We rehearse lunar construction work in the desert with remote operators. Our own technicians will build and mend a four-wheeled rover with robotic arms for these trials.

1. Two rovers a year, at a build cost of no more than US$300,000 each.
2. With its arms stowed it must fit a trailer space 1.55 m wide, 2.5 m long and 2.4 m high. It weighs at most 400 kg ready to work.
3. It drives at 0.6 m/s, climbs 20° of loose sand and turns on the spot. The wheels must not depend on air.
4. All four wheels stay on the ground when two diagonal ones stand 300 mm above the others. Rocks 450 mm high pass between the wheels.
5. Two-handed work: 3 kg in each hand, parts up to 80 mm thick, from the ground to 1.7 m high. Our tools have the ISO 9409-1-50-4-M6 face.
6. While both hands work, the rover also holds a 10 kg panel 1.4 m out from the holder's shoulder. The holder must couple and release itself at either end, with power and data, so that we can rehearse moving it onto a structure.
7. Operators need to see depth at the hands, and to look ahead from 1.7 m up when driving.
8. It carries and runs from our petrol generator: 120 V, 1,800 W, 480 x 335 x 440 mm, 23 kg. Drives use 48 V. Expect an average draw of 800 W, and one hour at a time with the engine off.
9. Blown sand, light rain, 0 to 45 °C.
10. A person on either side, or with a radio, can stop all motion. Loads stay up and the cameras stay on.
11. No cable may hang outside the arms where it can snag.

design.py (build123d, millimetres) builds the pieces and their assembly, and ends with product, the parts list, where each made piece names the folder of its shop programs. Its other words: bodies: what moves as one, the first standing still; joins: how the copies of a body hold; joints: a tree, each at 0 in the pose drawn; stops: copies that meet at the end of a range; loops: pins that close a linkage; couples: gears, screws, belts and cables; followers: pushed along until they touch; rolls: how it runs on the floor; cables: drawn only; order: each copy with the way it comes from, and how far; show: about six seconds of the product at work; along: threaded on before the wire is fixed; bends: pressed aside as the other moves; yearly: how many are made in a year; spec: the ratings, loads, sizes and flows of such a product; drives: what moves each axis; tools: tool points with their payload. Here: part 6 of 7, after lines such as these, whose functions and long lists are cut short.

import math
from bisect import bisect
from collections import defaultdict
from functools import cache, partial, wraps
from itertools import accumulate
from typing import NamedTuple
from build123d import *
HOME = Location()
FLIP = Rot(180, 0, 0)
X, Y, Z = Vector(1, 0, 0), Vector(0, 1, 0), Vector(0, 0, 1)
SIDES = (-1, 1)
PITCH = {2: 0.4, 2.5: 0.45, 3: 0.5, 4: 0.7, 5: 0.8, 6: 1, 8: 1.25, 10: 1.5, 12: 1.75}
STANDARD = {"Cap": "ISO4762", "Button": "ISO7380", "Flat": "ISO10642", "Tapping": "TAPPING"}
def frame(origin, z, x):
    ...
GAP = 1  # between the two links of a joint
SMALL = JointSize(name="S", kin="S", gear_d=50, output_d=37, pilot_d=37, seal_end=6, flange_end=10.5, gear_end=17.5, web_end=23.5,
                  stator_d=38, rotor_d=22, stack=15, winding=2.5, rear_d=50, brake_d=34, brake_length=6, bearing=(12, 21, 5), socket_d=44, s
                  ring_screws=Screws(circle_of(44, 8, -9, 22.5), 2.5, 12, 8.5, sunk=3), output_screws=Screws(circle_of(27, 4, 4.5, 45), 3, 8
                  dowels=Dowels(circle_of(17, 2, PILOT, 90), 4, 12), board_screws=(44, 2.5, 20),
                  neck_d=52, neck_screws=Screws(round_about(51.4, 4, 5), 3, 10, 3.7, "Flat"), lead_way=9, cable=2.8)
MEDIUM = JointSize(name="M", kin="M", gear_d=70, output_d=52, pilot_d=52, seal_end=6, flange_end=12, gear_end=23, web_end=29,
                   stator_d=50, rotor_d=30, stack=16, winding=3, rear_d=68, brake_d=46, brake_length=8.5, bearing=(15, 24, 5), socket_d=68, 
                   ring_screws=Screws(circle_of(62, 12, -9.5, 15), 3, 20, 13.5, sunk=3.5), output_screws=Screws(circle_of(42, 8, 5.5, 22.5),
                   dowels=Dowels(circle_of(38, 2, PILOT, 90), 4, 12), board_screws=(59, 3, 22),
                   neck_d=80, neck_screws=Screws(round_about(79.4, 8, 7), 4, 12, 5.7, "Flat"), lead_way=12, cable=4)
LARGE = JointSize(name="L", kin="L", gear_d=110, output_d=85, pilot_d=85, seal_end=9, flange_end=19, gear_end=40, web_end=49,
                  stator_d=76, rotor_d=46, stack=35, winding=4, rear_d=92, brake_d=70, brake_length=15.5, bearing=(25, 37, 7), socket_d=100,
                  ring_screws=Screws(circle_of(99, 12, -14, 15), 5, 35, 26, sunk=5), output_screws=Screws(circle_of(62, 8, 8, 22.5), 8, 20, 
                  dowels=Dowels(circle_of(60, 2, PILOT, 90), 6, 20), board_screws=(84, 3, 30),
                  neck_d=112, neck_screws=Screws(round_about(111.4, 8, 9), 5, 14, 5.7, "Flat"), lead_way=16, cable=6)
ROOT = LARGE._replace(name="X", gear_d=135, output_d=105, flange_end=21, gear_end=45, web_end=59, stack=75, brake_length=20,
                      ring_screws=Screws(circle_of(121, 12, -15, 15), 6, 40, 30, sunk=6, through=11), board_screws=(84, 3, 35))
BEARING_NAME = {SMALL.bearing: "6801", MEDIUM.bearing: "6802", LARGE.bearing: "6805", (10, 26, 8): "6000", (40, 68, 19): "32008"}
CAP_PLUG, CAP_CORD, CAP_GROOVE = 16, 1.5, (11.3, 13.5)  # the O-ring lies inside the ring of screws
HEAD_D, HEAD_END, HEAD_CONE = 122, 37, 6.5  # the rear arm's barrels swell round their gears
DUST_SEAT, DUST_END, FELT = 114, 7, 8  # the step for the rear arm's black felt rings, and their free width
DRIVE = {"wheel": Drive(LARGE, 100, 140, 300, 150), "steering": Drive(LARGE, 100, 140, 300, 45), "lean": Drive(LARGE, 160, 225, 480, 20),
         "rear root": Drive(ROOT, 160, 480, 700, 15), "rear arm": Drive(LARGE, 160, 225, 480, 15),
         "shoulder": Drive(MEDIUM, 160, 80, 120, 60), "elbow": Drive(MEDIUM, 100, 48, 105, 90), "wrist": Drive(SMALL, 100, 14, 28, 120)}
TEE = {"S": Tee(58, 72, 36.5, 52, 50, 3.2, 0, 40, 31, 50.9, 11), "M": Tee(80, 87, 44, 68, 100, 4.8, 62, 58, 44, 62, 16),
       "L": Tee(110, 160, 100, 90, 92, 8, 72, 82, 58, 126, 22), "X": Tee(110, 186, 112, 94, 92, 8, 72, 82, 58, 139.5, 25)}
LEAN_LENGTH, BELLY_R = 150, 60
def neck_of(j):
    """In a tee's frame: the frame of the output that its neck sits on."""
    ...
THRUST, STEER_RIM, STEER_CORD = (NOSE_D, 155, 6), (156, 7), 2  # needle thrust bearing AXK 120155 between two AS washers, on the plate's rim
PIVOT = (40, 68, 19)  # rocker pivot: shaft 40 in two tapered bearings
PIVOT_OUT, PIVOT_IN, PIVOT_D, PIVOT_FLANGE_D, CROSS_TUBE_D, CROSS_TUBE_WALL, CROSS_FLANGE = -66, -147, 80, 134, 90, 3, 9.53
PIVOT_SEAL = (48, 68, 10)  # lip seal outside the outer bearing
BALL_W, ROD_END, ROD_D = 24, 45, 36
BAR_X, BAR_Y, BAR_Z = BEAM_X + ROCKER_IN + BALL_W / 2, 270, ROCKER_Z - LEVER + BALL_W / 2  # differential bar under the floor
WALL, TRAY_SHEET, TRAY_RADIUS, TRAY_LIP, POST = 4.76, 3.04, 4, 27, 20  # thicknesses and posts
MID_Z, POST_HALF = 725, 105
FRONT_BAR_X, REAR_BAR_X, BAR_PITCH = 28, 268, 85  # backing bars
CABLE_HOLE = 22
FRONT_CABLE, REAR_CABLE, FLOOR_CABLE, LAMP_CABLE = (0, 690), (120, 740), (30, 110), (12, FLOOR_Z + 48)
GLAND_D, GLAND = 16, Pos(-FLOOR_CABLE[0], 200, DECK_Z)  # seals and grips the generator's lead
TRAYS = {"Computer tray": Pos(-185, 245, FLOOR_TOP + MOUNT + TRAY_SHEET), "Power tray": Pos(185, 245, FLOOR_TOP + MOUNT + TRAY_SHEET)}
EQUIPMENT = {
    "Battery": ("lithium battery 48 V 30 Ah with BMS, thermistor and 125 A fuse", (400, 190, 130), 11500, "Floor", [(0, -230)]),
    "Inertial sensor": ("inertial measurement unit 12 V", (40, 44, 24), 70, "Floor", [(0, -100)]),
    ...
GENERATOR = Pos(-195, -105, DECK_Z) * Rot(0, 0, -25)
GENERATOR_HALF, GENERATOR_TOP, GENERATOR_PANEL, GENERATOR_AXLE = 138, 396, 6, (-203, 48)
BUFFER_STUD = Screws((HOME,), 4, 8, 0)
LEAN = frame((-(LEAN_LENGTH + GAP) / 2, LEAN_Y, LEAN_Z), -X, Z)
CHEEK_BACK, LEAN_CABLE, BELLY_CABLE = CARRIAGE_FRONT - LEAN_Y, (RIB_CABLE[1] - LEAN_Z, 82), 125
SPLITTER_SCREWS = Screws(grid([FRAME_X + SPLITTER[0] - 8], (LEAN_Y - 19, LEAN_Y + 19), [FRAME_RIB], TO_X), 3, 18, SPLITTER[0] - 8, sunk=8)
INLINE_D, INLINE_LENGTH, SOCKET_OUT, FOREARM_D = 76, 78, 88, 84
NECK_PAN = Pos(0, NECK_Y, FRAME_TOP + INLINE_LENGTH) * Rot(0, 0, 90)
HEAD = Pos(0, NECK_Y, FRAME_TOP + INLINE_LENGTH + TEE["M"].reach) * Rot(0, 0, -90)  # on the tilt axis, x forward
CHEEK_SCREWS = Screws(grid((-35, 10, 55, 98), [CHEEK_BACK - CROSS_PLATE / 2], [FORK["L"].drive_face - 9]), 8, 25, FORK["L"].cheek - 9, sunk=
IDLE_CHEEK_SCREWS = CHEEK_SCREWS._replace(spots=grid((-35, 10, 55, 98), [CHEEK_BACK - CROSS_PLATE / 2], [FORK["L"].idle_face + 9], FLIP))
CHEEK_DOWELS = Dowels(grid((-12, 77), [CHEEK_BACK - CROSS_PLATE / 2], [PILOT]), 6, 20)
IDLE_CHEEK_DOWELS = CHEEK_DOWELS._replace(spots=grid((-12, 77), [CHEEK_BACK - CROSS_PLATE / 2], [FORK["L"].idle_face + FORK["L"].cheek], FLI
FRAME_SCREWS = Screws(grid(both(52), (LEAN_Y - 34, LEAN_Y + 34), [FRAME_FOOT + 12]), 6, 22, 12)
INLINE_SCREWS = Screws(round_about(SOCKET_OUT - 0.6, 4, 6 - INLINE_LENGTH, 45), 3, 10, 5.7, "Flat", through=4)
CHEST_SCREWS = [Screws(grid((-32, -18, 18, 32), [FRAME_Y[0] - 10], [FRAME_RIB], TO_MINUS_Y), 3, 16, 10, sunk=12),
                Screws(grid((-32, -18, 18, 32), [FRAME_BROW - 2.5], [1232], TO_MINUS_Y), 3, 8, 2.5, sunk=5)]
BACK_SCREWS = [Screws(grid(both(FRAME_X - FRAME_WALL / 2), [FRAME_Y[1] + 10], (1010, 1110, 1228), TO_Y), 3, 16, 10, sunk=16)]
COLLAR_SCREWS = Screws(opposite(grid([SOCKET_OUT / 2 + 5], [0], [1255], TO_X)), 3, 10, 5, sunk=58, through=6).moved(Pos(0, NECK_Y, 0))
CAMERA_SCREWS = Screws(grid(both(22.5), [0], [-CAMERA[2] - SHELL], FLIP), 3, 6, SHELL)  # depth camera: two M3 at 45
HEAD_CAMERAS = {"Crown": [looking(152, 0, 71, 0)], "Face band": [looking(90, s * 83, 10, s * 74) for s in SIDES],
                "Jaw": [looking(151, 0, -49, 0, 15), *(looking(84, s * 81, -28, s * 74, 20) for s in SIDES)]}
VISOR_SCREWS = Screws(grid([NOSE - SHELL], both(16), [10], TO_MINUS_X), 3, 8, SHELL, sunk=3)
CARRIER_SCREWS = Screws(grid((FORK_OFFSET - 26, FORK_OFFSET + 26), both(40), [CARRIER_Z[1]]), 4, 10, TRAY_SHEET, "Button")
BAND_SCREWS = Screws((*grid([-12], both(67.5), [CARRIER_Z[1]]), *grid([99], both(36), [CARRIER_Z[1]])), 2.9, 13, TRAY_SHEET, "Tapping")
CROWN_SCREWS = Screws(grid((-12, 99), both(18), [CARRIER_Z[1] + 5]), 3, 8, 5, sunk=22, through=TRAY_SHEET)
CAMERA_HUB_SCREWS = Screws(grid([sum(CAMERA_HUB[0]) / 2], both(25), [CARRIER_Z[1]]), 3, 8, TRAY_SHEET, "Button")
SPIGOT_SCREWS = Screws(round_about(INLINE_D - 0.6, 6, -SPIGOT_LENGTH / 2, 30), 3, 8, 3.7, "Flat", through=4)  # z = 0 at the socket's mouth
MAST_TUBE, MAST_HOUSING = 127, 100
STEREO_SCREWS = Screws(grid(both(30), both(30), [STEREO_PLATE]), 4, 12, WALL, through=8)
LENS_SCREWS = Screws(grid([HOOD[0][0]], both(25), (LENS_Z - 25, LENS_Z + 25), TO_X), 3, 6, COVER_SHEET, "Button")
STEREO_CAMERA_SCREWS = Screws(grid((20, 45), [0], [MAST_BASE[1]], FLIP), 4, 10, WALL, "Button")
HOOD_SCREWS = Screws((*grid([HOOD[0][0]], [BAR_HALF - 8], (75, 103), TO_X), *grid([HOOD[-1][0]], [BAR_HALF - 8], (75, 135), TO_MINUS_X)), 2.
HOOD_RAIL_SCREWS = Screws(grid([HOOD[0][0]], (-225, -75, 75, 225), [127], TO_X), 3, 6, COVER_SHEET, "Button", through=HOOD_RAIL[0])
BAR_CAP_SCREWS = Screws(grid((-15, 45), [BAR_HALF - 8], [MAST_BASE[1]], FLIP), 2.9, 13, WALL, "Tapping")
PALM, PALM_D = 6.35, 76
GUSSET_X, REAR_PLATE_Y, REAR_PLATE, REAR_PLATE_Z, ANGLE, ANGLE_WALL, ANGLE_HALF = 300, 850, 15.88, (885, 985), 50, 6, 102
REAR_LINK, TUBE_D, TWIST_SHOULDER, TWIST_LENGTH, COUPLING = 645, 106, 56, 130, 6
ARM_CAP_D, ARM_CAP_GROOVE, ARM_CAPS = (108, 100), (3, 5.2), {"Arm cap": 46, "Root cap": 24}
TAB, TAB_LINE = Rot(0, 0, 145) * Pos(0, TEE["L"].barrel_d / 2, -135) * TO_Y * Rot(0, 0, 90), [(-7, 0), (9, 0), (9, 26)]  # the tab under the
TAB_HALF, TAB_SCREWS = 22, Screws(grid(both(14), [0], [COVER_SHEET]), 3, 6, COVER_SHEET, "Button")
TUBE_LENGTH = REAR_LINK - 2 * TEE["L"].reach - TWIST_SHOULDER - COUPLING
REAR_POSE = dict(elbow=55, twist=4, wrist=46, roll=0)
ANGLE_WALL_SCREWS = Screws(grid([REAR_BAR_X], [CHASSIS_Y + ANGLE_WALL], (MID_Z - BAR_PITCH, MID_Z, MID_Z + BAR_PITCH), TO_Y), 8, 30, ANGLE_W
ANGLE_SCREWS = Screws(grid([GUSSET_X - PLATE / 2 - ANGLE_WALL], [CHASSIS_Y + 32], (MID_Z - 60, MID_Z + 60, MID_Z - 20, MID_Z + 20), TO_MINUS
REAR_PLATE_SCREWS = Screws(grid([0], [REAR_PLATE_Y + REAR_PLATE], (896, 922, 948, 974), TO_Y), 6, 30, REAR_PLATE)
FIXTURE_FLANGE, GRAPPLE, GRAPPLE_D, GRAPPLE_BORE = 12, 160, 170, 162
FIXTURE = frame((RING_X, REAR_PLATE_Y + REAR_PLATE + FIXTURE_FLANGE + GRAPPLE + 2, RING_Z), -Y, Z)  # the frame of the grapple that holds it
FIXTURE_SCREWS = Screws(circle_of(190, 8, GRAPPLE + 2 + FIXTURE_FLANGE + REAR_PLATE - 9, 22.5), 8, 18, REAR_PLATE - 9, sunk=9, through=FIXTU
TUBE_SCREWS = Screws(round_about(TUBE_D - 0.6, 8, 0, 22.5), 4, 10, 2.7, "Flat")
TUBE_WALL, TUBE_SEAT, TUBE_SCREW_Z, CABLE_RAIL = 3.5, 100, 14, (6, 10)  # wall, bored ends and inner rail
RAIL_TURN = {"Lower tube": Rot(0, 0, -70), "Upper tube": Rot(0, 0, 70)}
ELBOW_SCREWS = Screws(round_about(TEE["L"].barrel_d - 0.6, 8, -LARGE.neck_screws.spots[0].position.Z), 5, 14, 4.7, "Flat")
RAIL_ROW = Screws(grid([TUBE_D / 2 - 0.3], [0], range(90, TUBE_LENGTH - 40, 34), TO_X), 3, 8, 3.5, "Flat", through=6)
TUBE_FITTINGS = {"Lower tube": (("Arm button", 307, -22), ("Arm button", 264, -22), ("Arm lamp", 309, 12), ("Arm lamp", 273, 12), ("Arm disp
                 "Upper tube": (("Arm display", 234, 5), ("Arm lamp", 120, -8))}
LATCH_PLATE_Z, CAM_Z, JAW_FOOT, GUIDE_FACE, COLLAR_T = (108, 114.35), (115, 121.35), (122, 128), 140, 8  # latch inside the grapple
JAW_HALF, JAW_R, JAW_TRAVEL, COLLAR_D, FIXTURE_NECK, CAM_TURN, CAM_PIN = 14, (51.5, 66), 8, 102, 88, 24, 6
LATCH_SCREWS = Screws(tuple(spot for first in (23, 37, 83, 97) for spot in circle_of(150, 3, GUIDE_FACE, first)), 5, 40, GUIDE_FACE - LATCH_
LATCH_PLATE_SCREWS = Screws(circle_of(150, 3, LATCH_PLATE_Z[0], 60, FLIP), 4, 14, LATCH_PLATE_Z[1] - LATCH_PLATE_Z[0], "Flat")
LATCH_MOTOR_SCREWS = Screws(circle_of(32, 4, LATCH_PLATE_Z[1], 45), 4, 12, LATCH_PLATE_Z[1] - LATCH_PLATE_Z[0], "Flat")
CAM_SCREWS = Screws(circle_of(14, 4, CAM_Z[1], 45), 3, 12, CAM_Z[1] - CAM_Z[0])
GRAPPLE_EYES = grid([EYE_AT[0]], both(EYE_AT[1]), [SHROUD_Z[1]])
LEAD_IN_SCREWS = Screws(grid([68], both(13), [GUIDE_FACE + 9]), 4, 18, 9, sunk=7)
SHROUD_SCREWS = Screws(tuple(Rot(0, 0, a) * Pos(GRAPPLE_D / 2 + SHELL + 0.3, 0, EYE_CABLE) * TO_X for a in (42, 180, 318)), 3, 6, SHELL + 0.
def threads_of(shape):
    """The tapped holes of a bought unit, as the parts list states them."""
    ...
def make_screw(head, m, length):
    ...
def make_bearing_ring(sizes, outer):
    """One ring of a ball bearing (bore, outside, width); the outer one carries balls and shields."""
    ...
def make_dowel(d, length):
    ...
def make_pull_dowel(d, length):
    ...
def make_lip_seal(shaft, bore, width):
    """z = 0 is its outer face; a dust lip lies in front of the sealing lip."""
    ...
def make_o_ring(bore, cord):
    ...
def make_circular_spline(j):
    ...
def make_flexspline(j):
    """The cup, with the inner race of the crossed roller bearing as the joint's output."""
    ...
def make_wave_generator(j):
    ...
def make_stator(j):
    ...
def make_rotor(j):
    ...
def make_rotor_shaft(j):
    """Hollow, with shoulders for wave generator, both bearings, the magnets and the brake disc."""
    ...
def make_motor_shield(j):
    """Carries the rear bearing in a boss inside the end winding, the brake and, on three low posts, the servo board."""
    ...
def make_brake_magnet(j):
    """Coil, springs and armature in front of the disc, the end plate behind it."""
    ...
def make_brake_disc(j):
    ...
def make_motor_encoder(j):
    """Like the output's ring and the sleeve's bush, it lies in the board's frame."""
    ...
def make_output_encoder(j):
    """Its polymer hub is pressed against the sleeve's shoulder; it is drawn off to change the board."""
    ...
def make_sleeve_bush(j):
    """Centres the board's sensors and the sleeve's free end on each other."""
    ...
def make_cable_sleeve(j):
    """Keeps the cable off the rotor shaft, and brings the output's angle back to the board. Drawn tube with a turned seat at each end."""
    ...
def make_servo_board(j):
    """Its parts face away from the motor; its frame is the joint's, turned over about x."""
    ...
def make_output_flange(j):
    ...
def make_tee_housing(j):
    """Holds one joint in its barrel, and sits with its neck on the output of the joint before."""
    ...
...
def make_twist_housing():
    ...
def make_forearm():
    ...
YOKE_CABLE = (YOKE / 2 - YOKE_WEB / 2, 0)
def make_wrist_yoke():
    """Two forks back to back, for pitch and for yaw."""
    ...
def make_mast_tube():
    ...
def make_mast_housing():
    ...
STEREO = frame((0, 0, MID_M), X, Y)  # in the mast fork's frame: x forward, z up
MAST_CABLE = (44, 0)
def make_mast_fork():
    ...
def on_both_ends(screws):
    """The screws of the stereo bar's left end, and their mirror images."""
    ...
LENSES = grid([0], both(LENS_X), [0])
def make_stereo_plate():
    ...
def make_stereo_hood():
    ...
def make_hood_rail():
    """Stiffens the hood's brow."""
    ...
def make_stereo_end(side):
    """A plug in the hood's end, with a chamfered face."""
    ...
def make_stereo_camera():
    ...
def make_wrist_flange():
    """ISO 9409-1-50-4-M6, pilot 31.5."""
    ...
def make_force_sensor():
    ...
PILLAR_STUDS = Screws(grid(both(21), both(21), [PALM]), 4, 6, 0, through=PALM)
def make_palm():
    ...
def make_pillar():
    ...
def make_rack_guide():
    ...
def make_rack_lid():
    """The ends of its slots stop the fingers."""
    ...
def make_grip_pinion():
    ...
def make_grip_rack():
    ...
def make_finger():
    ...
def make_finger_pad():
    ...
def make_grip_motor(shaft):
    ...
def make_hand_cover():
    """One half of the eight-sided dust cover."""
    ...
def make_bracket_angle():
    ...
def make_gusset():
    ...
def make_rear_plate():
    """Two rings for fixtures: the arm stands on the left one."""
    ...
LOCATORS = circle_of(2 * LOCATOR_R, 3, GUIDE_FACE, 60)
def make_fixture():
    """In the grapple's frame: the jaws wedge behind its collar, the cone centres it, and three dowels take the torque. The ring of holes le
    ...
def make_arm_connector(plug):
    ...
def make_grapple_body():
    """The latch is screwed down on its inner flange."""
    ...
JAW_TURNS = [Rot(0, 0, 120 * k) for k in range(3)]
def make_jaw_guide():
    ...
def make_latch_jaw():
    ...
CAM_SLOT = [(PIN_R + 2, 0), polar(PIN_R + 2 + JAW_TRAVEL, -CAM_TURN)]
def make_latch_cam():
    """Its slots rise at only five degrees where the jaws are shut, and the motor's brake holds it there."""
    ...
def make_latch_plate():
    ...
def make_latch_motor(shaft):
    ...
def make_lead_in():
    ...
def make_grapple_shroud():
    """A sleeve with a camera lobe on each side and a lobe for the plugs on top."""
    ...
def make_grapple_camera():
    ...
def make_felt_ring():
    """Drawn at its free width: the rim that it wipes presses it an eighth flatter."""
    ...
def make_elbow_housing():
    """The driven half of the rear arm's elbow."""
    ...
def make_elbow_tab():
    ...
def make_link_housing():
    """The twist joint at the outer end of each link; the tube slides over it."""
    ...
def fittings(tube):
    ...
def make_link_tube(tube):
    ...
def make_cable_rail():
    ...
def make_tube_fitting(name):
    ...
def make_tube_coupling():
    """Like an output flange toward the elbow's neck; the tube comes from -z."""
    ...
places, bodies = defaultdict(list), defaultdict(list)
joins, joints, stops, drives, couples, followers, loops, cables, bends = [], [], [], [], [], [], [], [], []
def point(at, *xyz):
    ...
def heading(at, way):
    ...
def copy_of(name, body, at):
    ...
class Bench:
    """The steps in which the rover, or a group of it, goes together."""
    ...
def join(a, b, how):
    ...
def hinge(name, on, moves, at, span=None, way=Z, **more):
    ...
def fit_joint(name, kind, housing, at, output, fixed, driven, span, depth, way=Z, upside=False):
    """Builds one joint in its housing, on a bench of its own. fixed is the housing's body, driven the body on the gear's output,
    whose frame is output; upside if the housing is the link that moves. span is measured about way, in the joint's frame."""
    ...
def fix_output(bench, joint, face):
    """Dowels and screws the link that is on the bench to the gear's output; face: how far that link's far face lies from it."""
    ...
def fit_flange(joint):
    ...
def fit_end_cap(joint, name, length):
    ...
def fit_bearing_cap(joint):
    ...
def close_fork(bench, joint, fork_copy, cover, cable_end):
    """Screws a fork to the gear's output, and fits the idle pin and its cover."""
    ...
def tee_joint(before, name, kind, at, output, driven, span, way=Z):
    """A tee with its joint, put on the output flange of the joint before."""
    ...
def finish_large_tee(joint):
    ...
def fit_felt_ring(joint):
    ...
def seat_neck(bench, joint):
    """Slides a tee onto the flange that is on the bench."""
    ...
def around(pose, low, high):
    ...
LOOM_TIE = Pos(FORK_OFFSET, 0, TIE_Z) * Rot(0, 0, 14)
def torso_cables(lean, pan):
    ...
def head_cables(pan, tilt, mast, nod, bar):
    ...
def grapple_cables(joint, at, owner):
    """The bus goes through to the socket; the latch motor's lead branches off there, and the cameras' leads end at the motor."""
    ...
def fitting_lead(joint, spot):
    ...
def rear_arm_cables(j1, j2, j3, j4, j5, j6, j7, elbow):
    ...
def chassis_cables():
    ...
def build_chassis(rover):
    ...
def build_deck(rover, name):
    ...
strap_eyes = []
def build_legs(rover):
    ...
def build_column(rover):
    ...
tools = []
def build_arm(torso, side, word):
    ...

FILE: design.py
def build_head(rover, pan):
    tilt = tee_joint(pan, "neck tilt", "elbow", NECK_TILT, HEAD_FORK, "head", (-45, 45))
    seat_neck(rover, tilt)
    for side, word in zip(SIDES, ("back", "front")):
        rover.put(f"Neck cover {word}", pan.driven, HOME, -side * Y, 60)
        rover.screw(neck_cover_screw(side), pan.driven)
    close_fork(rover, tilt, rover.put("Head fork", "head", HEAD_FORK, X, 100), "Elbow cover right", elbow_cable(1))
    shells, copies = {}, {}
    for name, cameras in HEAD_CAMERAS.items():
        shells[name] = bench = Bench(name)
        copies[name] = bench.put(name, "head", HEAD)
        for at in cameras:
            bench.put("Depth camera", "head", HEAD * at, Z, 35)
            bench.screw(CAMERA_SCREWS, "head", HEAD * at)
    face = shells["Face band"]
    face.put("Stereo visor", "head", HEAD, X, 10)
    face.screw(VISOR_SCREWS, "head", HEAD)
    rover.group(face, HEAD, Z, 180)
    rover.group(shells["Jaw"], HEAD, path=(-14 * Z, 130 * X))
    join(copies["Jaw"], copies["Face band"], "glue")
    carrier = Bench("camera carrier")
    carrier.put("Camera carrier", "head", HEAD)
    carrier.put("Camera hub", "head", HEAD, -Z, 10)
    carrier.screw(CAMERA_HUB_SCREWS, "head", HEAD)
    rover.group(carrier, HEAD, Z, 60)
    rover.screw(CARRIER_SCREWS, "head", HEAD)
    rover.screw(BAND_SCREWS, "head", HEAD)

    foot = HEAD_FORK * fork_mouth(1)
    rover.put("Mast tube", "head", foot, Z, 30)
    rover.screw(SPIGOT_SCREWS, "head", foot)
    rover.group(shells["Crown"], HEAD, Z, 230)
    rover.screw(CROWN_SCREWS, "head", HEAD)
    pan_at = foot * Pos(0, 0, MAST_TUBE + MAST_HOUSING)
    tilt_at = on_neck(pan_at, MEDIUM, X)
    fork_at = tilt_at * Rot(0, 0, 180)
    mast = fit_joint("mast pan", "elbow", "Mast housing", pan_at, tilt_at * neck_of(MEDIUM), "head", "mast head", (-90, 90), MAST_HOUSING)
    fit_flange(mast)
    rover.group(mast, pan_at, Z, 30)
    rover.screw(SPIGOT_SCREWS, "head", foot * Pos(0, 0, MAST_TUBE) * FLIP)
    tie = copy_of("Loom tie", "head", HEAD * LOOM_TIE)
    rover.steps.append({"put": [tie], "in_place": "tied"})
    join(tie, mast.case, "tie")
    nod = tee_joint(mast, "mast tilt", "elbow", tilt_at, fork_at, "stereo bar", (-30, 30))
    seat_neck(rover, nod)
    close_fork(rover, nod, rover.put("Mast fork", nod.driven, fork_at, X, 90), "Mast cover", MAST_CABLE)
    bar, at = Bench("stereo bar"), fork_at * STEREO
    bar.put("Stereo plate", nod.driven, at)
    for lens in LENSES:
        bar.put("Stereo camera", nod.driven, at * lens, Z, 10)
        bar.screw(STEREO_CAMERA_SCREWS, nod.driven, at * lens)
    for word in ("right", "left"):
        bar.put(f"Stereo end {word}", nod.driven, at, Y if word == "left" else -Y, 25)
    bar.screw(on_both_ends(BAR_CAP_SCREWS), nod.driven, at)
    rover.group(bar, at, Z, 20)
    rover.screw(STEREO_SCREWS, nod.driven, at)
    hood = Bench("stereo hood")
    hood.put("Stereo hood", nod.driven, at)
    hood.put("Hood rail", nod.driven, at, -X, 15)
    hood.screw(HOOD_RAIL_SCREWS, nod.driven, at)
    rover.group(hood, at, Z, 140)
    rover.screw(on_both_ends(HOOD_SCREWS), nod.driven, at)
    for lens in LENSES:
        rover.screw(LENS_SCREWS, nod.driven, at * lens)
    head_cables(pan, tilt, mast, nod, at)


def build_torso(rover):
    lean = fit_joint("lean", "lean", "Lean housing", LEAN, LEAN, "torso", "carriage", (0, 60), LEAN_LENGTH, -Z, upside=True)
    fit_bearing_cap(lean)
    lean.put("Torso frame", "torso", HOME, Z, 20)
    lean.screw(FRAME_SCREWS, "torso")
    lean.put("Splitter", "torso", HOME, X, 20)
    lean.screw(SPLITTER_SCREWS, "torso")
    pan = fit_joint("neck pan", "elbow", "Twist housing", NECK_PAN, NECK_TILT * neck_of(MEDIUM), "torso", "neck", (-90, 90), INLINE_LENGTH)
    fit_flange(pan)
    lean.group(pan, HOME, Z, 30)
    lean.screw(INLINE_SCREWS, "torso", NECK_PAN)
    arms = [build_arm(lean, side, word) for side, word in zip(SIDES, ("right", "left"))]
    lean.put("Back cover", "torso", HOME, Y, 90)
    lean.put("Chest cover", "torso", HOME, -Y, 90)
    for screws in CHEST_SCREWS + BACK_SCREWS:
        lean.screw(screws, "torso")
    lean.put("Collar cover", "torso", HOME, Z, 100)
    lean.screw(COLLAR_SCREWS, "torso")
    rover.put("Drive cheek", "carriage", LEAN, Z, 20)
    rover.dowel(CHEEK_DOWELS, "carriage", LEAN, "Cross plate-1")
    rover.screw(CHEEK_SCREWS, "carriage", LEAN)
    rover.group(lean, HOME, -Y, 130)
    cheek = rover.put("Idle cheek", "carriage", LEAN, -Z, 20)
    rover.dowel(IDLE_CHEEK_DOWELS, "carriage", LEAN, "Cross plate-1")
    rover.screw(IDLE_CHEEK_SCREWS, "carriage", LEAN)
    close_fork(rover, lean, cheek, "Lean cover", LEAN_CABLE)
    torso_cables(lean, pan)
    build_head(rover, pan)
    for finish in arms:
        finish(rover)


def build_grapple(bench, word, at, owner, free):
    """The latch of a grapple whose body is on the bench."""
    latch, cam_body, pins = Bench(f"{word} latch"), f"{word} latch" if free else owner, {}
    guide = latch.put("Jaw guide", owner, at)
    for spot in LOCATORS:
        join(latch.put("Dowel 6x16", owner, at * spot * Pos(0, 0, -10), Z, 20), guide, "press")
    join(latch.put("Arm socket", owner, at, Z, 25), guide, "glue")
    for turn in JAW_TURNS:
        latch.put("Lead-in", owner, at * Rot(0, 0, 60) * turn, Z, 10)
        latch.screw(LEAD_IN_SCREWS, owner, at * Rot(0, 0, 60) * turn)
    if not free:
        fixture = latch.put("Fixture", owner, at, Z, 30)
        join(latch.put("Arm plug", owner, at, Z, 25), fixture, "glue")
    for k, turn in enumerate(JAW_TURNS):
        jaw_body, place = f"{word} jaw {k + 1}" if free else owner, at * turn
        jaw = latch.put("Latch jaw", jaw_body, place, path=(JAW_TRAVEL * X, -50 * Z))
        pin = latch.put("Dowel 6x16", jaw_body, place * Pos(CAM_SLOT[0][0], 0, CAM_Z[0] + 1), -Z, 20)
        join(pin, jaw, "press")
        if free:
            joints.append({"name": jaw_body, "type": "slide", "on": owner, "moves": jaw_body, "at": point(place, 58, 0, JAW_FOOT[1]), "axis": heading(place, X), "range": [0, JAW_TRAVEL]})
            pins[jaw_body] = pin
    drive = Bench(f"{word} latch drive")
    drive.put("Latch plate", owner, at)
    motor, shaft = drive.unit([("Latch motor", owner), ("Latch motor shaft", cam_body)], at, -Z, 20)
    drive.screw(LATCH_MOTOR_SCREWS, owner, at)
    cam = drive.put("Latch cam", cam_body, at, Z, 12)
    drive.screw(CAM_SCREWS, cam_body, at)
    followers.extend({"joint": name, "between": [pin, cam], "pushed": True} for name, pin in pins.items())
    latch.group(drive, at, -Z, 20)
    latch.screw(LATCH_PLATE_SCREWS, owner, at)
    shroud = bench.put("Grapple shroud", owner, at, Z, 90)
    bench.screw(SHROUD_SCREWS, owner, at)
    for spot in GRAPPLE_EYES:
        join(bench.put("Grapple camera", owner, at * spot, Z, 45), shroud, "glue")
    bench.group(latch, at, Z, 130)
    bench.screw(LATCH_SCREWS._replace(sunk=36), owner, at)
    grapple_cables(bench, at, owner)
    if free:
        hinge(cam_body, owner, cam_body, at * Pos(0, 0, LATCH_PLATE_Z[0]), (0, CAM_TURN))
        drives.append({"joint": cam_body, "by": [motor, shaft], "rated": 8, "peak": 12, "speed": 30, "brake": True})
        tools.append({"on": guide, "at": point(at, 0, 0, GRAPPLE), "payload_kg": 10})


def build_link(joint, name):
    """Slides the tube over a twist joint and closes it with the coupling."""
    at, owner = joint.at * Pos(0, 0, -TWIST_SHOULDER) * FLIP, joint.fixed
    fit_felt_ring(joint)
    fit_flange(joint)
    tube = Bench(f"{joint.name} tube")
    pipe = tube.put(name, owner, at)
    tube.put("Cable rail", owner, at * RAIL_TURN[name], Z, TUBE_LENGTH)
    tube.screw(RAIL_ROW, owner, at * RAIL_TURN[name])
    for fitting, spot in fittings(name):
        join(tube.put(fitting, owner, at * spot, Z, 25), pipe, "glue")  # bedded in sealant, without its ring nut
        fitting_lead(joint, at * spot)
    end = at * Pos(0, 0, TUBE_LENGTH + COUPLING)
    joint.group(tube, at, Z, 90)
    joint.put("Tube coupling", owner, end, Z, 35)
    for z in (TUBE_SCREW_Z, TUBE_LENGTH - TUBE_SCREW_Z):
        joint.screw(TUBE_SCREWS, owner, at * Pos(0, 0, z))


def build_rear_arm(rover):
    bracket = Bench("rear bracket")
    bracket.put("Rear plate", "chassis", HOME)
    for side in SIDES:
        turn = HOME if side > 0 else Pos(0, 0, MID_Z) * Rot(0, 180, 0) * Pos(0, 0, -MID_Z)
        bracket.put("Gusset", "chassis", Pos(side * GUSSET_X, 0, 0), -Y, 20)
        bracket.screw(REAR_PLATE_SCREWS, "chassis", Pos(side * GUSSET_X, 0, 0))
        bracket.put("Bracket angle", "chassis", turn, -X, 20)
        bracket.screw(ANGLE_SCREWS, "chassis", turn)
    rover.group(bracket, HOME, Y, 160)
    for x in (0, -2 * REAR_BAR_X):
        rover.screw(ANGLE_WALL_SCREWS, "chassis", Pos(x, 0, 0))

    t, span, pose = TEE["L"], (-170, 170), REAR_POSE
    one = frame(FIXTURE.position, -Y, -X)
    two = frame((one * neck_of(ROOT)).position, X, Z)
    three = frame((two * neck_of(ROOT)).position, -Z, -Y)
    four = frame(three.position + Z * (REAR_LINK - t.reach) + X * t.mid, X, -Z)
    along = Vector(heading(Rot(pose["elbow"], 0, 0), Z))
    elbow = frame(four.position, -X, along)
    five = frame(four.position + X * t.mid + along * (REAR_LINK - t.reach), along, X.cross(along))
    six = on_neck(five, LARGE, Vector(heading(five * Rot(0, 0, pose["twist"]), -Y)))
    seven = on_neck(six, LARGE, Vector(heading(six * Rot(0, 0, -pose["wrist"]), -X)))
    tip = frame(seven.position, Plane(seven).z_dir, Z - Plane(seven).z_dir * Plane(seven).z_dir.Z) * Rot(0, 0, pose["roll"])

    def large(number, housing, at, output, fixed, driven, zero=0, upside=False):
        kind = "rear root" if housing == "Root tee" else "rear arm"
        return fit_joint(f"rear arm {number}", kind, housing, at, output, fixed, driven, around(zero, *span), TEE[DRIVE[kind].size.name].length, upside=upside)

    j1 = large(1, "Root tee", one, FIXTURE, "rear base link", "chassis", upside=True)
    finish_large_tee(j1)
    j1.put("Grapple body", "chassis", FIXTURE, Z, 20)
    fix_output(j1, j1, ROOT.socket_depth)
    build_grapple(j1, "base", FIXTURE, "chassis", False)
    rover.group(j1, HOME, Y, 30)
    rover.screw(FIXTURE_SCREWS, "chassis", FIXTURE)

    j2 = large(2, "Root tee", two, one * neck_of(ROOT), "rear shoulder link", j1.fixed, upside=True)
    finish_large_tee(j2)
    fit_flange(j2)
    j3 = large(3, "Link housing", three, two * neck_of(ROOT), "rear link 1", j2.fixed, upside=True)
    build_link(j3, "Lower tube")
    for joint in (j2, j3):
        rover.group(joint, joint.at, -Z, 30)
        rover.screw(LARGE.neck_screws, joint.driven, joint.output)
    j4 = large(4, "Tee housing L", four, elbow * FLIP, j3.fixed, "rear link 2", pose["elbow"])
    finish_large_tee(j4)
    fit_flange(j4)
    seat_neck(rover, j4)
    half = Bench("rear elbow")
    half.put("Elbow housing", j4.driven, elbow)
    half.at, half.fixed = elbow, j4.driven
    fit_end_cap(half, "Arm cap", t.length)
    half.put("Elbow tab", j4.driven, elbow * TAB, Z, 10)
    half.screw(TAB_SCREWS, j4.driven, elbow * TAB)
    rover.group(half, elbow, -Z, 30)
    rover.screw(ELBOW_SCREWS, j4.driven, elbow)
    j5 = large(5, "Link housing", five, six * neck_of(LARGE), j4.driven, "rear wrist link", pose["twist"])
    build_link(j5, "Upper tube")
    rover.group(j5, five, Z, 30)
    rover.screw(LARGE.neck_screws, j4.driven, elbow * neck_of(LARGE))
    j6 = large(6, "Tee housing L", six, seven * neck_of(LARGE), j5.driven, "rear tip link", -pose["wrist"])
    finish_large_tee(j6)
    fit_flange(j6)
    seat_neck(rover, j6)
    j7 = large(7, "Tee housing L", seven, tip, j6.driven, "grapple")
    finish_large_tee(j7)
    j7.put("Grapple body", "grapple", tip, Z, 20)
    fix_output(j7, j7, LARGE.socket_depth)
    build_grapple(j7, "grapple", tip, "grapple", True)
    seat_neck(rover, j7)
    rear_arm_cables(j1, j2, j3, j4, j5, j6, j7, elbow)


def build_generator(rover):
    axle = [Pos(GENERATOR_AXLE[0], side * GENERATOR_HALF, GENERATOR_AXLE[1]) * Rot(-side * 90, 0, 0) for side in SIDES]
    parts = [copy_of(name, "chassis", GENERATOR) for name in ("Generator", "Generator cover")] + [copy_of("Generator wheel", "chassis", GENERATOR * at) for at in axle]
    rover.step(parts, Z, 100)
    strap = copy_of("Strap", "chassis", GENERATOR)
    rover.steps.append({"put": [strap], "in_place": "tied"})
    join(parts[0], "Deck-1", "rests")
    for eye in strap_eyes:
        join(strap, eye, "tie")  # hooked on and drawn tight by its buckle


rover = Bench()
for build in (build_chassis, partial(build_deck, name="Rear deck"), build_legs, build_column, build_torso, build_rear_arm, partial(build_deck, name="Deck"), build_generator):
    build(rover)
chassis_cables()


# ---------------------------------------------------------------- parts list

ALU, SHEET, STEEL, STAINLESS, PRINTED = "aluminium 6061-T6", "aluminium 5052-H32", "alloy steel 42CrMo4", "stainless steel 304", "ASA"
WHITE, BARE, BLACK = "#eceef0 paint", "aluminium", "#141416 paint"
SHAPES, PIECES = {}, {}


def made(name, shape, material=ALU, finish=BARE, folder=None, **more):
    SHAPES[name] = shape
    PIECES[name] = {"folder": folder or name.lower().replace(" ", "_").replace("-", "_"), "material": material, "finish": finish, **more}


def bought(name, shape, what, grams=None, finish="steel", material="steel", **more):
    SHAPES[name] = shape
    PIECES[name] = {"bought": what, "finish": finish, "material": material, **({"grams": grams} if grams else {}), **more}


def male(d, pitch, start, end):
    return {"male": True, "d": d, "pitch": pitch, "from": [0, 0, start], "to": [0, 0, end]}


# motor (name, stator and rotor grams), gear (name, three masses), brake (name, two masses)
# The gears are made to order: teeth and ring diameters of the catalogue's high-torque sizes, with a short cup and the bearing inside the ring's diameter.
UNITS = {SMALL: (("38 x 15, 48 V 60 W", 66, 23), ("size 14", 90, 80, 25), ("34, 0.3 N m", 32, 8)),
         MEDIUM: (("50 x 16, 48 V 200 W", 115, 42), ("size 20", 200, 180, 65), ("46, 1 N m", 70, 18)),
         LARGE: (("76 x 35, 48 V 500 W", 480, 170), ("size 32, lightweight", 690, 620, 240), ("70, 3 N m", 240, 55)),
         ROOT: (("76 x 75, 48 V 500 W, 4 N m", 980, 360), ("size 40, lightweight", 1200, 1050, 450), ("70, 5 N m", 330, 60))}
for j, (motor, gear, brake) in UNITS.items():
    n = j.name
    for name, make, grams, finish in (("Stator", make_stator, motor[1], "copper"), ("Rotor", make_rotor, motor[2], "blackened steel")):
        bought(f"{name} {n}", partial(make, j), f"frameless brushless motor {motor[0]}", grams, finish)
    for ratio in sorted({d.ratio for d in DRIVE.values() if d.size is j}):
        for name, make, grams in zip(("Circular spline", "Flexspline", "Wave generator"), (make_circular_spline, make_flexspline, make_wave_generator), gear[1:]):
            bought(f"{name} {n}{ratio}", partial(make, j), f"strain wave gear {gear[0]}, {ratio}:1, with crossed roller output bearing", grams)
    for name, make, grams in (("Brake", make_brake_magnet, brake[1]), ("Brake disc", make_brake_disc, brake[2])):
        bought(f"{name} {n}", partial(make, j), f"spring-applied brake {brake[0]}, 48 V", grams, "blackened steel")
    made(f"Rotor shaft {n}", partial(make_rotor_shaft, j), STEEL, "steel")
    made(f"Motor shield {n}", partial(make_motor_shield, j))
    made(f"Cable sleeve {n}", partial(make_cable_sleeve, j))
for j in (SMALL, MEDIUM, LARGE):
    n = j.name
    bought(f"Motor encoder ring {n}", partial(make_motor_encoder, j), f"magnetic encoder ring, bore {j.shaft_d - 1}", None, "black plastic")
    bought(f"Output encoder ring {n}", partial(make_output_encoder, j), f"absolute magnetic encoder ring on a polymer hub, bore {j.sleeve_seat:g}", None, "black plastic")
    bought(f"Sleeve bush {n}", partial(make_sleeve_bush, j), f"flanged polymer plain bearing {j.sleeve_d} x {j.sleeve_d + 1} x 2.5", None, "grey plastic", "PA6")
    made(f"Servo board {n}", partial(make_servo_board, j), "FR4", "green plastic")
    made(f"Output flange {n}", partial(make_output_flange, j))
    made(f"Tee housing {n}", partial(make_tee_housing, j), finish=WHITE)
    made(f"Bearing cap {n}", partial(make_bearing_cap, j), finish=WHITE)
    made(f"Idle pin {n}", partial(make_idle_pin, j), STAINLESS, "stainless steel")
for name, sizes in (*((f"Lip seal {j.name}", (j.output_d, j.gear_d, j.seal_end - GAP)) for j in UNITS), ("Pivot seal", PIVOT_SEAL)):
    bought(name, partial(make_lip_seal, *sizes), "lip seal with dust lip {} x {} x {}".format(*sizes), None, "black rubber", "rubber FKM")
for sizes, number in BEARING_NAME.items():
    for word, outer in (("inner", False), ("outer", True)):
        bought(f"Bearing {number} {word} ring", partial(make_bearing_ring, sizes, outer), "tapered roller bearing 32008, 40 x 68 x 19" if sizes == PIVOT else f"BEARING {number}")
for name in [name for name in places if " screw " in name and name.split()[0] in STANDARD]:
    head, _, size = name.split()
    SHAPES[name] = partial(make_screw, head, *map(float, size[1:].split("x")))
    PIECES[name] = {"bought": f"{STANDARD[head]} {size.lstrip('M') if head == 'Tapping' else size}", "finish": "blackened steel" if head == "Cap" else "stainless steel"}
for name, d, length in (("Dowel 3x8", 3, 8), ("Dowel 6x12", 6, 12), ("Dowel 6x16", 6, 16)):
    bought(name, partial(make_dowel, d, length), f"ISO2338 {d}x{length}")
for name in [name for name in places if name.startswith("Pull dowel")]:
    d, length = map(int, name.split()[2].split("x"))
    bought(name, partial(make_pull_dowel, d, length), f"dowel pin with internal thread DIN 7979, {d} x {length}")
bought("Skirt O-ring", partial(make_o_ring, STEER_RIM[0] - 0.3, STEER_CORD), f"ORING {STEER_RIM[0] - 0.3:g}x{STEER_CORD}", None, "black rubber", "rubber NBR")
bought("Cap O-ring", partial(make_o_ring, 89.5, CAP_CORD), "ORING 89.5x1.5", None, "black rubber", "rubber NBR")

made("Wheel drum", make_wheel_drum, SHEET, BLACK)
made("Wheel rib", make_wheel_rib, SHEET, BLACK)
made("Rim bead", make_rim_bead, SHEET, BLACK)
made("Cleat", make_cleat, SHEET, BLACK)
made("Wheel disc", make_wheel_disc, SHEET, BLACK)

made("Wheel hub", make_wheel_hub, finish=BLACK)
made("Hub cap", make_hub_cap, finish="#242428 paint")
made("Hub housing", make_hub_housing)
made("Drive cap", make_drive_cap)
made("Wheel leg", make_wheel_leg)
made("Leg cover", make_leg_cover, SHEET)
made("Steering plate", make_steering_plate)
made("Steering skirt", make_steering_skirt)
for name, upper, grams in (("Thrust bearing", True, 190), ("Thrust washer", False, 60)):
    bought(name, partial(make_thrust_bearing, upper), "needle thrust bearing AXK 120155 with two washers AS 120155", grams)
made("Steering cover", make_steering_cover, SHEET)
made("Steering housing", make_steering_housing)
made("Knee", make_knee)
made("Leg beam", make_leg_beam)
made("Rocker hub", make_rocker_hub)
made("Rocker cap", make_rocker_cap)
made("Rocker lever", make_rocker_lever)
made("Rocker shaft", make_rocker_shaft, STEEL, "blackened steel", threads=[male(PIVOT[0], PIVOT_PITCH, PIVOT_IN + 1, PIVOT_IN - PIVOT_NUT - 2)])
bought("Pivot nut", make_pivot_nut, "self-locking bearing nut KM8, M40 x 1.5", 85, threads=[{**male(PIVOT[0], PIVOT_PITCH, 0, -PIVOT_NUT), "male": False}])
made("Pivot housing", make_pivot_housing)
made("Cross tube", make_cross_tube)
made("Cross tube flange", make_cross_tube_flange)
made("Differential bar", make_differential_bar, finish=BLACK)
bought("Bar bush", make_bar_bush, "sintered bronze bush 20 x 24 x 25", None, "bronze", "phosphor bronze")
made("Bar post", make_bar_post, STEEL, "blackened steel")
made("Keel", make_keel)
made("Keel hanger", make_keel_hanger)
made("Stop yoke", make_stop_yoke, finish=BLACK)
bought("Bar washer", make_bar_washer, "thrust washer 8.4 x 32 x 3")
bought("Rod end", make_rod_end, "sealed rod end M10, high misalignment", 110, "blackened steel")
bought("Rod end ball", make_rod_end_ball, "sealed rod end M10, high misalignment", 25)
made("Differential rod", make_differential_rod, "aluminium 7075-T6", BLACK, threads=[male(10, 1.5, s * (BAR_Y / 2 - ROD_END + 3), s * (BAR_Y / 2 - ROD_END + ROD_STUD.length)) for s in SIDES])

made("Floor", make_floor, SHEET)
for name in DECKS:
    made(name, partial(make_deck, name), SHEET)
bought("Clinch nut", make_clinch_nut, "CLINCH M5")
bought("Earth lug", make_earth_lug, "toothed ring terminal M5 for the protective earth", None, "zinc steel", "copper")
made("Belly pan", make_belly_pan, SHEET)
made("Right wall", partial(make_side_wall, -1))
made("Left wall", partial(make_side_wall, 1))
made("Front wall", make_front_wall)
made("Rear wall", make_rear_wall)
made("Corner post", make_corner_post)
made("Backing bar", make_backing_bar)
made("Deck beam", make_deck_beam)
for name in TRAYS:
    made(name, partial(make_tray, name), SHEET)
bought("Tray mount", make_tray_mount, "vibration mount 20 x 20, M6 both ends", 18, "black rubber")
for name, (what, _, grams, _, _) in EQUIPMENT.items():
    bought(name, partial(make_equipment, name), what, grams, "dark grey paint", "aluminium")
bought("Stop button", make_stop_button, "emergency stop button 22 mm, two break contacts", 60, "#c0281e plastic", "PA6", threads=[male(22, 1, 0, -14)])
bought("Stop button nut", make_stop_button_nut, "ring nut M22 x 1", 4, "black plastic", "PA6", threads=[{**male(22, 1, -WALL, -WALL - 6), "male": False}])
bought("Main switch", make_main_switch, "battery master switch 48 V 200 A, lockable", 200, "#c0281e plastic", "PA6")
bought("Filter fan", partial(make_vent_filter, 40), "filter fan 24 V 5 W, 60 m3/h, IP54, for a 92 mm cut-out", 250, "grey plastic", "ABS")
bought("Exit filter", partial(make_vent_filter, 14), "exit filter IP54, for a 92 mm cut-out", 80, "grey plastic", "ABS")
bought("Cable gland", make_cable_gland, f"GLAND M{GLAND_D}", None, "black plastic", "PA6")
bought("Antenna", make_antenna, "rod antenna with sealed M16 bulkhead foot", 60, "black plastic", "ABS", threads=[male(GLAND_D, 1.5, 0, -12)])
bought("Lock nut", make_lock_nut, "lock nut M16 x 1.5", 6, "zinc steel", "brass C360", threads=[{**male(GLAND_D, 1.5, -TRAY_SHEET, -TRAY_SHEET - 4.5), "male": False}])
bought("Seam seal", make_seam_seal, "EPDM sealing strip 3.6 x 3", None, "black rubber", "rubber EPDM")
bought("Eye bolt", make_eye_bolt, "eye bolt DIN 580 M10", 110, "stainless steel", threads=[male(10, 1.5, 0, -17)])
bought("Eye nut", make_eye_nut, "ISO4032 M10")
for hole, sheet in ((CABLE_HOLE, TRAY_SHEET), (CABLE_HOLE, WALL), (LAMP_CABLE[0], WALL)):
    bought(f"Grommet {hole}x{sheet:.0f}", partial(make_grommet, hole, sheet), f"cable grommet for a {hole} mm hole in {sheet:.0f} mm sheet", None, "black rubber", "rubber EPDM")
made("Lamp bracket", make_lamp_bracket, SHEET)
bought("Work lamp", make_work_lamp, "LED work lamp 24 V 10 W", 220, "black plastic", "aluminium")
for name, make, grams, finish in (("Generator", make_generator, 21000, "#26282c plastic"), ("Generator cover", make_generator_cover, 1600, "#9ab828 plastic"), ("Generator wheel", make_generator_wheel, 200, "black plastic")):
    bought(name, make, "petrol inverter generator 120 V 1800 W, with breaker and ground-fault switch", grams, finish, "PP")
bought("Strap", make_strap, "tie-down strap, 25 mm webbing, with cam buckle", 25, "#58e040 fabric", "fabric", flexible=True)

made("Column spine", make_column_spine, finish="dark grey paint")
made("Column foot", make_column_foot, finish=BLACK)
made("Column top", make_column_top, finish=WHITE)
for side, word in zip(SIDES, ("right", "left")):
    made(f"Column cover {word}", partial(make_column_cover, side), SHEET, WHITE)
    made(f"Elbow fork {word}", partial(make_elbow_fork, -side), finish=WHITE)
    made(f"Elbow cover {word}", partial(make_idle_cover, MEDIUM, elbow_cable(-side)), SHEET, WHITE)
    made(f"Stereo end {word}", partial(make_stereo_end, side), "resin", WHITE)
made("Cover stay", make_cover_stay)
made("Slot strip", make_slot_strip, SHEET, BLACK)
for side, word in zip(SIDES, ("right", "left")):
    bought(f"Slot brush {word}", partial(make_slot_brush, side), f"strip brush with adhesive foot, 7.5 mm bristles to the {word}", 20, "black plastic", "PA6", flexible=True)
made("Lift bracket", make_lift_bracket)
bought("Buffer", make_buffer, "rubber buffer 16 x 12 with M4 stud", 6, "black rubber", "rubber NBR", threads=[male(BUFFER_STUD.m, PITCH[BUFFER_STUD.m], 0, -BUFFER_STUD.length)])
bought("Limit switch", make_limit_switch, "inductive limit switch, 5 mm range, break contact", 20, "black plastic", "PBT-GF30")
bought("Rail", make_rail, "profile rail guide 15 x 480", 600)
bought("Rail block", make_rail_block, "profile rail guide 15 x 480", 150)
made("Carriage", make_carriage)
bought("Ball screw", make_ball_screw, "ball screw 16 x 5, ends machined", 800)
bought("Ball nut", make_ball_nut, "ball screw 16 x 5, ends machined", 190)
bought("Screw support", partial(make_screw_support, False), "fixed-end bearing unit FK12 with lock nut", 200, "blackened steel")
bought("Screw support bearing", partial(make_screw_support, True), "fixed-end bearing unit FK12 with lock nut", 40)
bought("Coupling", make_coupling, "flexible clamp coupling 32 x 30, bores 10 and 14", 45, BARE, "aluminium")
for name, shaft, grams, finish in (("Lift motor", False, 1500, "black paint"), ("Lift motor shaft", True, 300, "steel")):
    bought(name, partial(make_lift_motor, shaft), "servo motor 48 V 400 W, 1.27 N m, frame 60, with driver, multi-turn absolute encoder and spring-applied brake", grams, finish)
for name, make in (("Cross plate", make_cross_plate), ("Drive cheek", make_drive_cheek), ("Idle cheek", make_idle_cheek), ("Lean housing", make_lean_housing), ("Shoulder drum", make_shoulder_drum),
                   ("Shoulder fork", make_shoulder_fork), ("Twist housing", make_twist_housing), ("Forearm", make_forearm), ("Wrist yoke", make_wrist_yoke), ("Wrist flange", make_wrist_flange),
                   ("Head fork", make_head_fork), ("Mast tube", make_mast_tube), ("Mast housing", make_mast_housing), ("Mast fork", make_mast_fork), ("Elbow housing", make_elbow_housing),
                   ("Link housing", make_link_housing), ("Tube coupling", make_tube_coupling), ("Grapple body", make_grapple_body), ("Root tee", make_root_tee), ("Gear housing", make_gear_housing)):
    made(name, make, finish=WHITE)
for name, j, end in (("Lean cover", LARGE, LEAN_CABLE), ("Shoulder cover", MEDIUM, SHOULDER_CABLE), ("Mast cover", MEDIUM, MAST_CABLE), ("Wrist cover", SMALL, YOKE_CABLE)):
    made(name, partial(make_idle_cover, j, end), SHEET, WHITE)
made("Torso frame", make_torso_frame)
bought("Splitter", make_splitter, "bus splitter 48 V 40 A, three branches with 20 A slow fuses and CAN repeaters", 60, "black plastic", "PBT-GF30")
for name, make in (("Chest cover", make_chest_cover), ("Back cover", make_back_cover), ("Collar cover", make_collar_cover), ("Hand cover", make_hand_cover), ("Grapple shroud", make_grapple_shroud)):
    made(name, make, PRINTED, "white plastic")
for side, word in zip(SIDES, ("back", "front")):
    made(f"Neck cover {word}", partial(make_neck_cover, side), "resin", WHITE)
for name, make, finish in (("Crown", make_crown, WHITE), ("Face band", make_face_band, "#3a3c40 paint"), ("Jaw", make_jaw, WHITE)):
    made(name, make, "resin", finish)
made("Camera carrier", make_camera_carrier, SHEET)
bought("Depth camera", make_depth_camera, "depth camera 90 x 25 x 25, 5 V", 72, "black plastic", "aluminium")
bought("Camera hub", make_camera_hub, "camera hub 30 W with video encoder, nine ports at 5 V and 12 V, on gigabit single-pair Ethernet with 48 V power", 45, "black paint", "aluminium")
bought("Loom tie", make_loom_tie, "cable tie 4.8 x 370", 2, "black plastic", "PA6", flexible=True)
bought("Stereo visor", make_stereo_visor, "wide-angle stereo camera, 64 mm base, 5 V", 110, "black plastic", "PC")
made("Stereo plate", make_stereo_plate, finish=WHITE)
made("Stereo hood", make_stereo_hood, SHEET, WHITE)
made("Hood rail", make_hood_rail)
bought("Stereo camera", make_stereo_camera, "industrial camera with lens and front flange, 12 V", 260, "black paint", "aluminium")

bought("Force sensor", make_force_sensor, "six-axis force sensor 48 V, ISO 9409-1-50-4-M6", 170, "black paint", "aluminium")
made("Palm", make_palm)
bought("Pillar", make_pillar, "hexagon spacer M4 x 100, male and female", 14, BARE, "aluminium", threads=[male(4, 0.7, PALM, PALM - PILLAR_STUDS.length)])
made("Rack guide", make_rack_guide)
made("Rack lid", make_rack_lid)
made("Grip pinion", make_grip_pinion, STEEL, "blackened steel")
made("Grip rack", make_grip_rack, "brass C360", "brass")
made("Finger", make_finger)
made("Finger pad", make_finger_pad, "rubber NBR", "grey rubber")
bought("Grip motor", partial(make_grip_motor, False), "self-locking worm gear motor 48 V, 2 N m, with driver and encoder", 170, "blackened steel")
bought("Grip motor shaft", partial(make_grip_motor, True), "self-locking worm gear motor 48 V, 2 N m, with driver and encoder", 25)

made("Bracket angle", make_bracket_angle)
made("Gusset", make_gusset)
made("Rear plate", make_rear_plate)
made("Fixture", make_fixture, "aluminium 7075-T6")
bought("Arm plug", partial(make_arm_connector, True), "docking plug 48 V 30 A with Ethernet", 50, "black plastic", "PBT-GF30")
bought("Arm socket", partial(make_arm_connector, False), "docking socket 48 V 30 A with Ethernet", 45, "black plastic", "PBT-GF30")
for name, height in ARM_CAPS.items():
    made(name, partial(make_arm_cap, height), finish=WHITE)
made("Elbow tab", make_elbow_tab, SHEET, WHITE)
bought("Felt ring", make_felt_ring, f"felt sealing ring {DUST_SEAT} x {HEAD_D} x {FELT}", None, "black fabric", "felt")
for name in TUBE_FITTINGS:
    made(name, partial(make_link_tube, name), finish=WHITE)
made("Cable rail", make_cable_rail)
for name, what, finish in (("Arm button", "push button 22 mm, 48 V", "#b03028 plastic"), ("Arm lamp", "indicator lamp 12 mm, 48 V", "#5070d8 plastic"), ("Arm display", "status display 48 V", "black plastic")):
    bought(name, partial(make_tube_fitting, name), what, 20, finish, "PC")
made("Jaw guide", make_jaw_guide, "aluminium 7075-T6", "#2a2a2c paint")
made("Latch jaw", make_latch_jaw, STAINLESS, "stainless steel")
made("Latch cam", make_latch_cam, STAINLESS, "stainless steel")
made("Latch plate", make_latch_plate)
made("Lead-in", make_lead_in)
bought("Latch motor", partial(make_latch_motor, False), "planetary gear motor 48 V, 8 N m, with output flange, driver and brake", 420, "blackened steel")
bought("Latch motor shaft", partial(make_latch_motor, True), "planetary gear motor 48 V, 8 N m, with output flange, driver and brake", 40)
bought("Grapple camera", make_grapple_camera, "camera 20 mm, two-port single-pair Ethernet with 48 V power", 25, "black plastic", "aluminium")


def copies(name):
    """Every copy of a piece in its place; a bought unit's tapped holes go into the parts list."""
    shape, entry = SHAPES[name](), PIECES[name]
    if "grams" in entry and threads_of(shape):
        entry["threads"] = entry.get("threads", []) + threads_of(shape)
    return [at * shape for at in places[name]]


if __name__ == "__main__":
    assembly = Compound(children=[
        *copies("Floor"),  # Floor
        *copies("Clinch nut"),  # Clinch nut
        *copies("Earth lug"),  # Earth lug
        *copies("Button screw M5x8"),  # Button screw M5x8
        *copies("Keel"),  # Keel
        *copies("Button screw M6x16"),  # Button screw M6x16
        *copies("Bar post"),  # Bar post
        *copies("Button screw M6x30"),  # Button screw M6x30
        *copies("Differential bar"),  # Differential bar
        *copies("Bar bush"),  # Bar bush
        *copies("Bar washer"),  # Bar washer
        *copies("Cap screw M8x16"),  # Cap screw M8x16
        *copies("Stop yoke"),  # Stop yoke
        *copies("Button screw M8x16"),  # Button screw M8x16
        *copies("Computer tray"),  # Computer tray
        *copies("Tray mount"),  # Tray mount
        *copies("Button screw M6x8"),  # Button screw M6x8
        *copies("Motion computer"),  # Motion computer
        *copies("Button screw M3x6"),  # Button screw M3x6
        *copies("Vision computer"),  # Vision computer
        *copies("Network switch"),  # Network switch
        *copies("Radio"),  # Radio
        *copies("Power tray"),  # Power tray
        *copies("Contactor"),  # Contactor
        *copies("Stop relay"),  # Stop relay
        *copies("Fuse block"),  # Fuse block
        *copies("Supply fuses"),  # Supply fuses
        *copies("Load fuses"),  # Load fuses
        *copies("Converter 24 V"),  # Converter 24 V
        *copies("Converter 12 V"),  # Converter 12 V
        *copies("Battery"),  # Battery
        *copies("Inertial sensor"),  # Inertial sensor
        *copies("Charger"),  # Charger
        *copies("Braking resistor"),  # Braking resistor
        *copies("Grommet 22x3"),  # Grommet 22x3
        *copies("Cross tube"),  # Cross tube
        *copies("Keel hanger"),  # Keel hanger
        *copies("Cross tube flange"),  # Cross tube flange
        *copies("Left wall"),  # Left wall
        *copies("Deck beam"),  # Deck beam
        *copies("Right wall"),  # Right wall
        *copies("Button screw M5x16"),  # Button screw M5x16
        *copies("Corner post"),  # Corner post
        *copies("Rear wall"),  # Rear wall
        *copies("Grommet 22x5"),  # Grommet 22x5
        *copies("Backing bar"),  # Backing bar
        *copies("Flat screw M4x12"),  # Flat screw M4x12
        *copies("Front wall"),  # Front wall
        *copies("Grommet 12x5"),  # Grommet 12x5
        *copies("Stop button"),  # Stop button
        *copies("Stop button nut"),  # Stop button nut
        *copies("Main switch"),  # Main switch
        *copies("Button screw M4x10"),  # Button screw M4x10
        *copies("Filter fan"),  # Filter fan
        *copies("Button screw M4x8"),  # Button screw M4x8
        *copies("Exit filter"),  # Exit filter
        *copies("Button screw M6x35"),  # Button screw M6x35
        *copies("Belly pan"),  # Belly pan
        *copies("Button screw M3x5"),  # Button screw M3x5
        *copies("Lamp bracket"),  # Lamp bracket
        *copies("Work lamp"),  # Work lamp
        *copies("Button screw M4x12"),  # Button screw M4x12
        *copies("Rear deck"),  # Rear deck
        *copies("Antenna"),  # Antenna
        *copies("Lock nut"),  # Lock nut
        *copies("Eye bolt"),  # Eye bolt
        *copies("Eye nut"),  # Eye nut
        *copies("Pivot housing"),  # Pivot housing
        *copies("Bearing 32008 inner ring"),  # Bearing 32008 inner ring
        *copies("Bearing 32008 outer ring"),  # Bearing 32008 outer ring
        *copies("Pivot seal"),  # Pivot seal
        *copies("Rocker shaft"),  # Rocker shaft
        *copies("Pivot nut"),  # Pivot nut
        *copies("Cap screw M6x25"),  # Cap screw M6x25
        *copies("Rocker lever"),  # Rocker lever
        *copies("Differential rod"),  # Differential rod
        *copies("Rod end"),  # Rod end
        *copies("Rod end ball"),  # Rod end ball
        *copies("Cap screw M10x35"),  # Cap screw M10x35
        *copies("Rocker hub"),  # Rocker hub
        *copies("Leg beam"),  # Leg beam
        *copies("Button screw M6x12"),  # Button screw M6x12
        *copies("Knee"),  # Knee
        *copies("Steering housing"),  # Steering housing
        *copies("Stator L"),  # Stator L
        *copies("Bearing 6805 inner ring"),  # Bearing 6805 inner ring
        *copies("Bearing 6805 outer ring"),  # Bearing 6805 outer ring
        *copies("Rotor shaft L"),  # Rotor shaft L
        *copies("Rotor L"),  # Rotor L
        *copies("Motor shield L"),  # Motor shield L
        *copies("Brake L"),  # Brake L
        *copies("Brake disc L"),  # Brake disc L
        *copies("Circular spline L100"),  # Circular spline L100
        *copies("Flexspline L100"),  # Flexspline L100
        *copies("Wave generator L100"),  # Wave generator L100
        *copies("Cap screw M5x35"),  # Cap screw M5x35
        *copies("Lip seal L"),  # Lip seal L
        *copies("Cable sleeve L"),  # Cable sleeve L
        *copies("Motor encoder ring L"),  # Motor encoder ring L
        *copies("Servo board L"),  # Servo board L
        *copies("Sleeve bush L"),  # Sleeve bush L
        *copies("Cap screw M3x30"),  # Cap screw M3x30
        *copies("Output encoder ring L"),  # Output encoder ring L
        *copies("Drive cap"),  # Drive cap
        *copies("Cap O-ring"),  # Cap O-ring
        *copies("Flat screw M3x8"),  # Flat screw M3x8
        *copies("Steering skirt"),  # Steering skirt
        *copies("Skirt O-ring"),  # Skirt O-ring
        *copies("Thrust bearing"),  # Thrust bearing
        *copies("Thrust washer"),  # Thrust washer
        *copies("Steering plate"),  # Steering plate
        *copies("Pull dowel 6x20"),  # Pull dowel 6x20
        *copies("Cap screw M8x20"),  # Cap screw M8x20
        *copies("Steering cover"),  # Steering cover
        *copies("Wheel leg"),  # Wheel leg
        *copies("Pull dowel 8x20"),  # Pull dowel 8x20
        *copies("Cap screw M8x35"),  # Cap screw M8x35
        *copies("Leg cover"),  # Leg cover
        *copies("Hub housing"),  # Hub housing
        *copies("Wheel hub"),  # Wheel hub
        *copies("Cap screw M6x30"),  # Cap screw M6x30
        *copies("Wheel rib"),  # Wheel rib
        *copies("Wheel drum"),  # Wheel drum
        *copies("Cleat"),  # Cleat
        *copies("Rim bead"),  # Rim bead
        *copies("Wheel disc"),  # Wheel disc
        *copies("Button screw M5x12"),  # Button screw M5x12
        *copies("Pull dowel 8x16"),  # Pull dowel 8x16
        *copies("Flat screw M6x20"),  # Flat screw M6x20
        *copies("Rocker cap"),  # Rocker cap
        *copies("Cap screw M4x12"),  # Cap screw M4x12
        *copies("Hub cap"),  # Hub cap
        *copies("Cap screw M4x20"),  # Cap screw M4x20
        *copies("Column spine"),  # Column spine
        *copies("Limit switch"),  # Limit switch
        *copies("Cap screw M3x14"),  # Cap screw M3x14
        *copies("Rail"),  # Rail
        *copies("Cap screw M4x16"),  # Cap screw M4x16
        *copies("Rail block"),  # Rail block
        *copies("Carriage"),  # Carriage
        *copies("Cap screw M4x14"),  # Cap screw M4x14
        *copies("Ball screw"),  # Ball screw
        *copies("Ball nut"),  # Ball nut
        *copies("Cap screw M5x20"),  # Cap screw M5x20
        *copies("Column foot"),  # Column foot
        *copies("Bearing 6000 inner ring"),  # Bearing 6000 inner ring
        *copies("Bearing 6000 outer ring"),  # Bearing 6000 outer ring
        *copies("Buffer"),  # Buffer
        *copies("Button screw M5x25"),  # Button screw M5x25
        *copies("Lift bracket"),  # Lift bracket
        *copies("Screw support"),  # Screw support
        *copies("Screw support bearing"),  # Screw support bearing
        *copies("Cap screw M8x25"),  # Cap screw M8x25
        *copies("Coupling"),  # Coupling
        *copies("Lift motor"),  # Lift motor
        *copies("Lift motor shaft"),  # Lift motor shaft
        *copies("Cap screw M5x18"),  # Cap screw M5x18
        *copies("Cap screw M3x12"),  # Cap screw M3x12
        *copies("Column top"),  # Column top
        *copies("Cover stay"),  # Cover stay
        *copies("Cap screw M4x50"),  # Cap screw M4x50
        *copies("Slot strip"),  # Slot strip
        *copies("Slot brush right"),  # Slot brush right
        *copies("Slot brush left"),  # Slot brush left
        *copies("Button screw M3x8"),  # Button screw M3x8
        *copies("Column cover right"),  # Column cover right
        *copies("Column cover left"),  # Column cover left
        *copies("Cross plate"),  # Cross plate
        *copies("Lean housing"),  # Lean housing
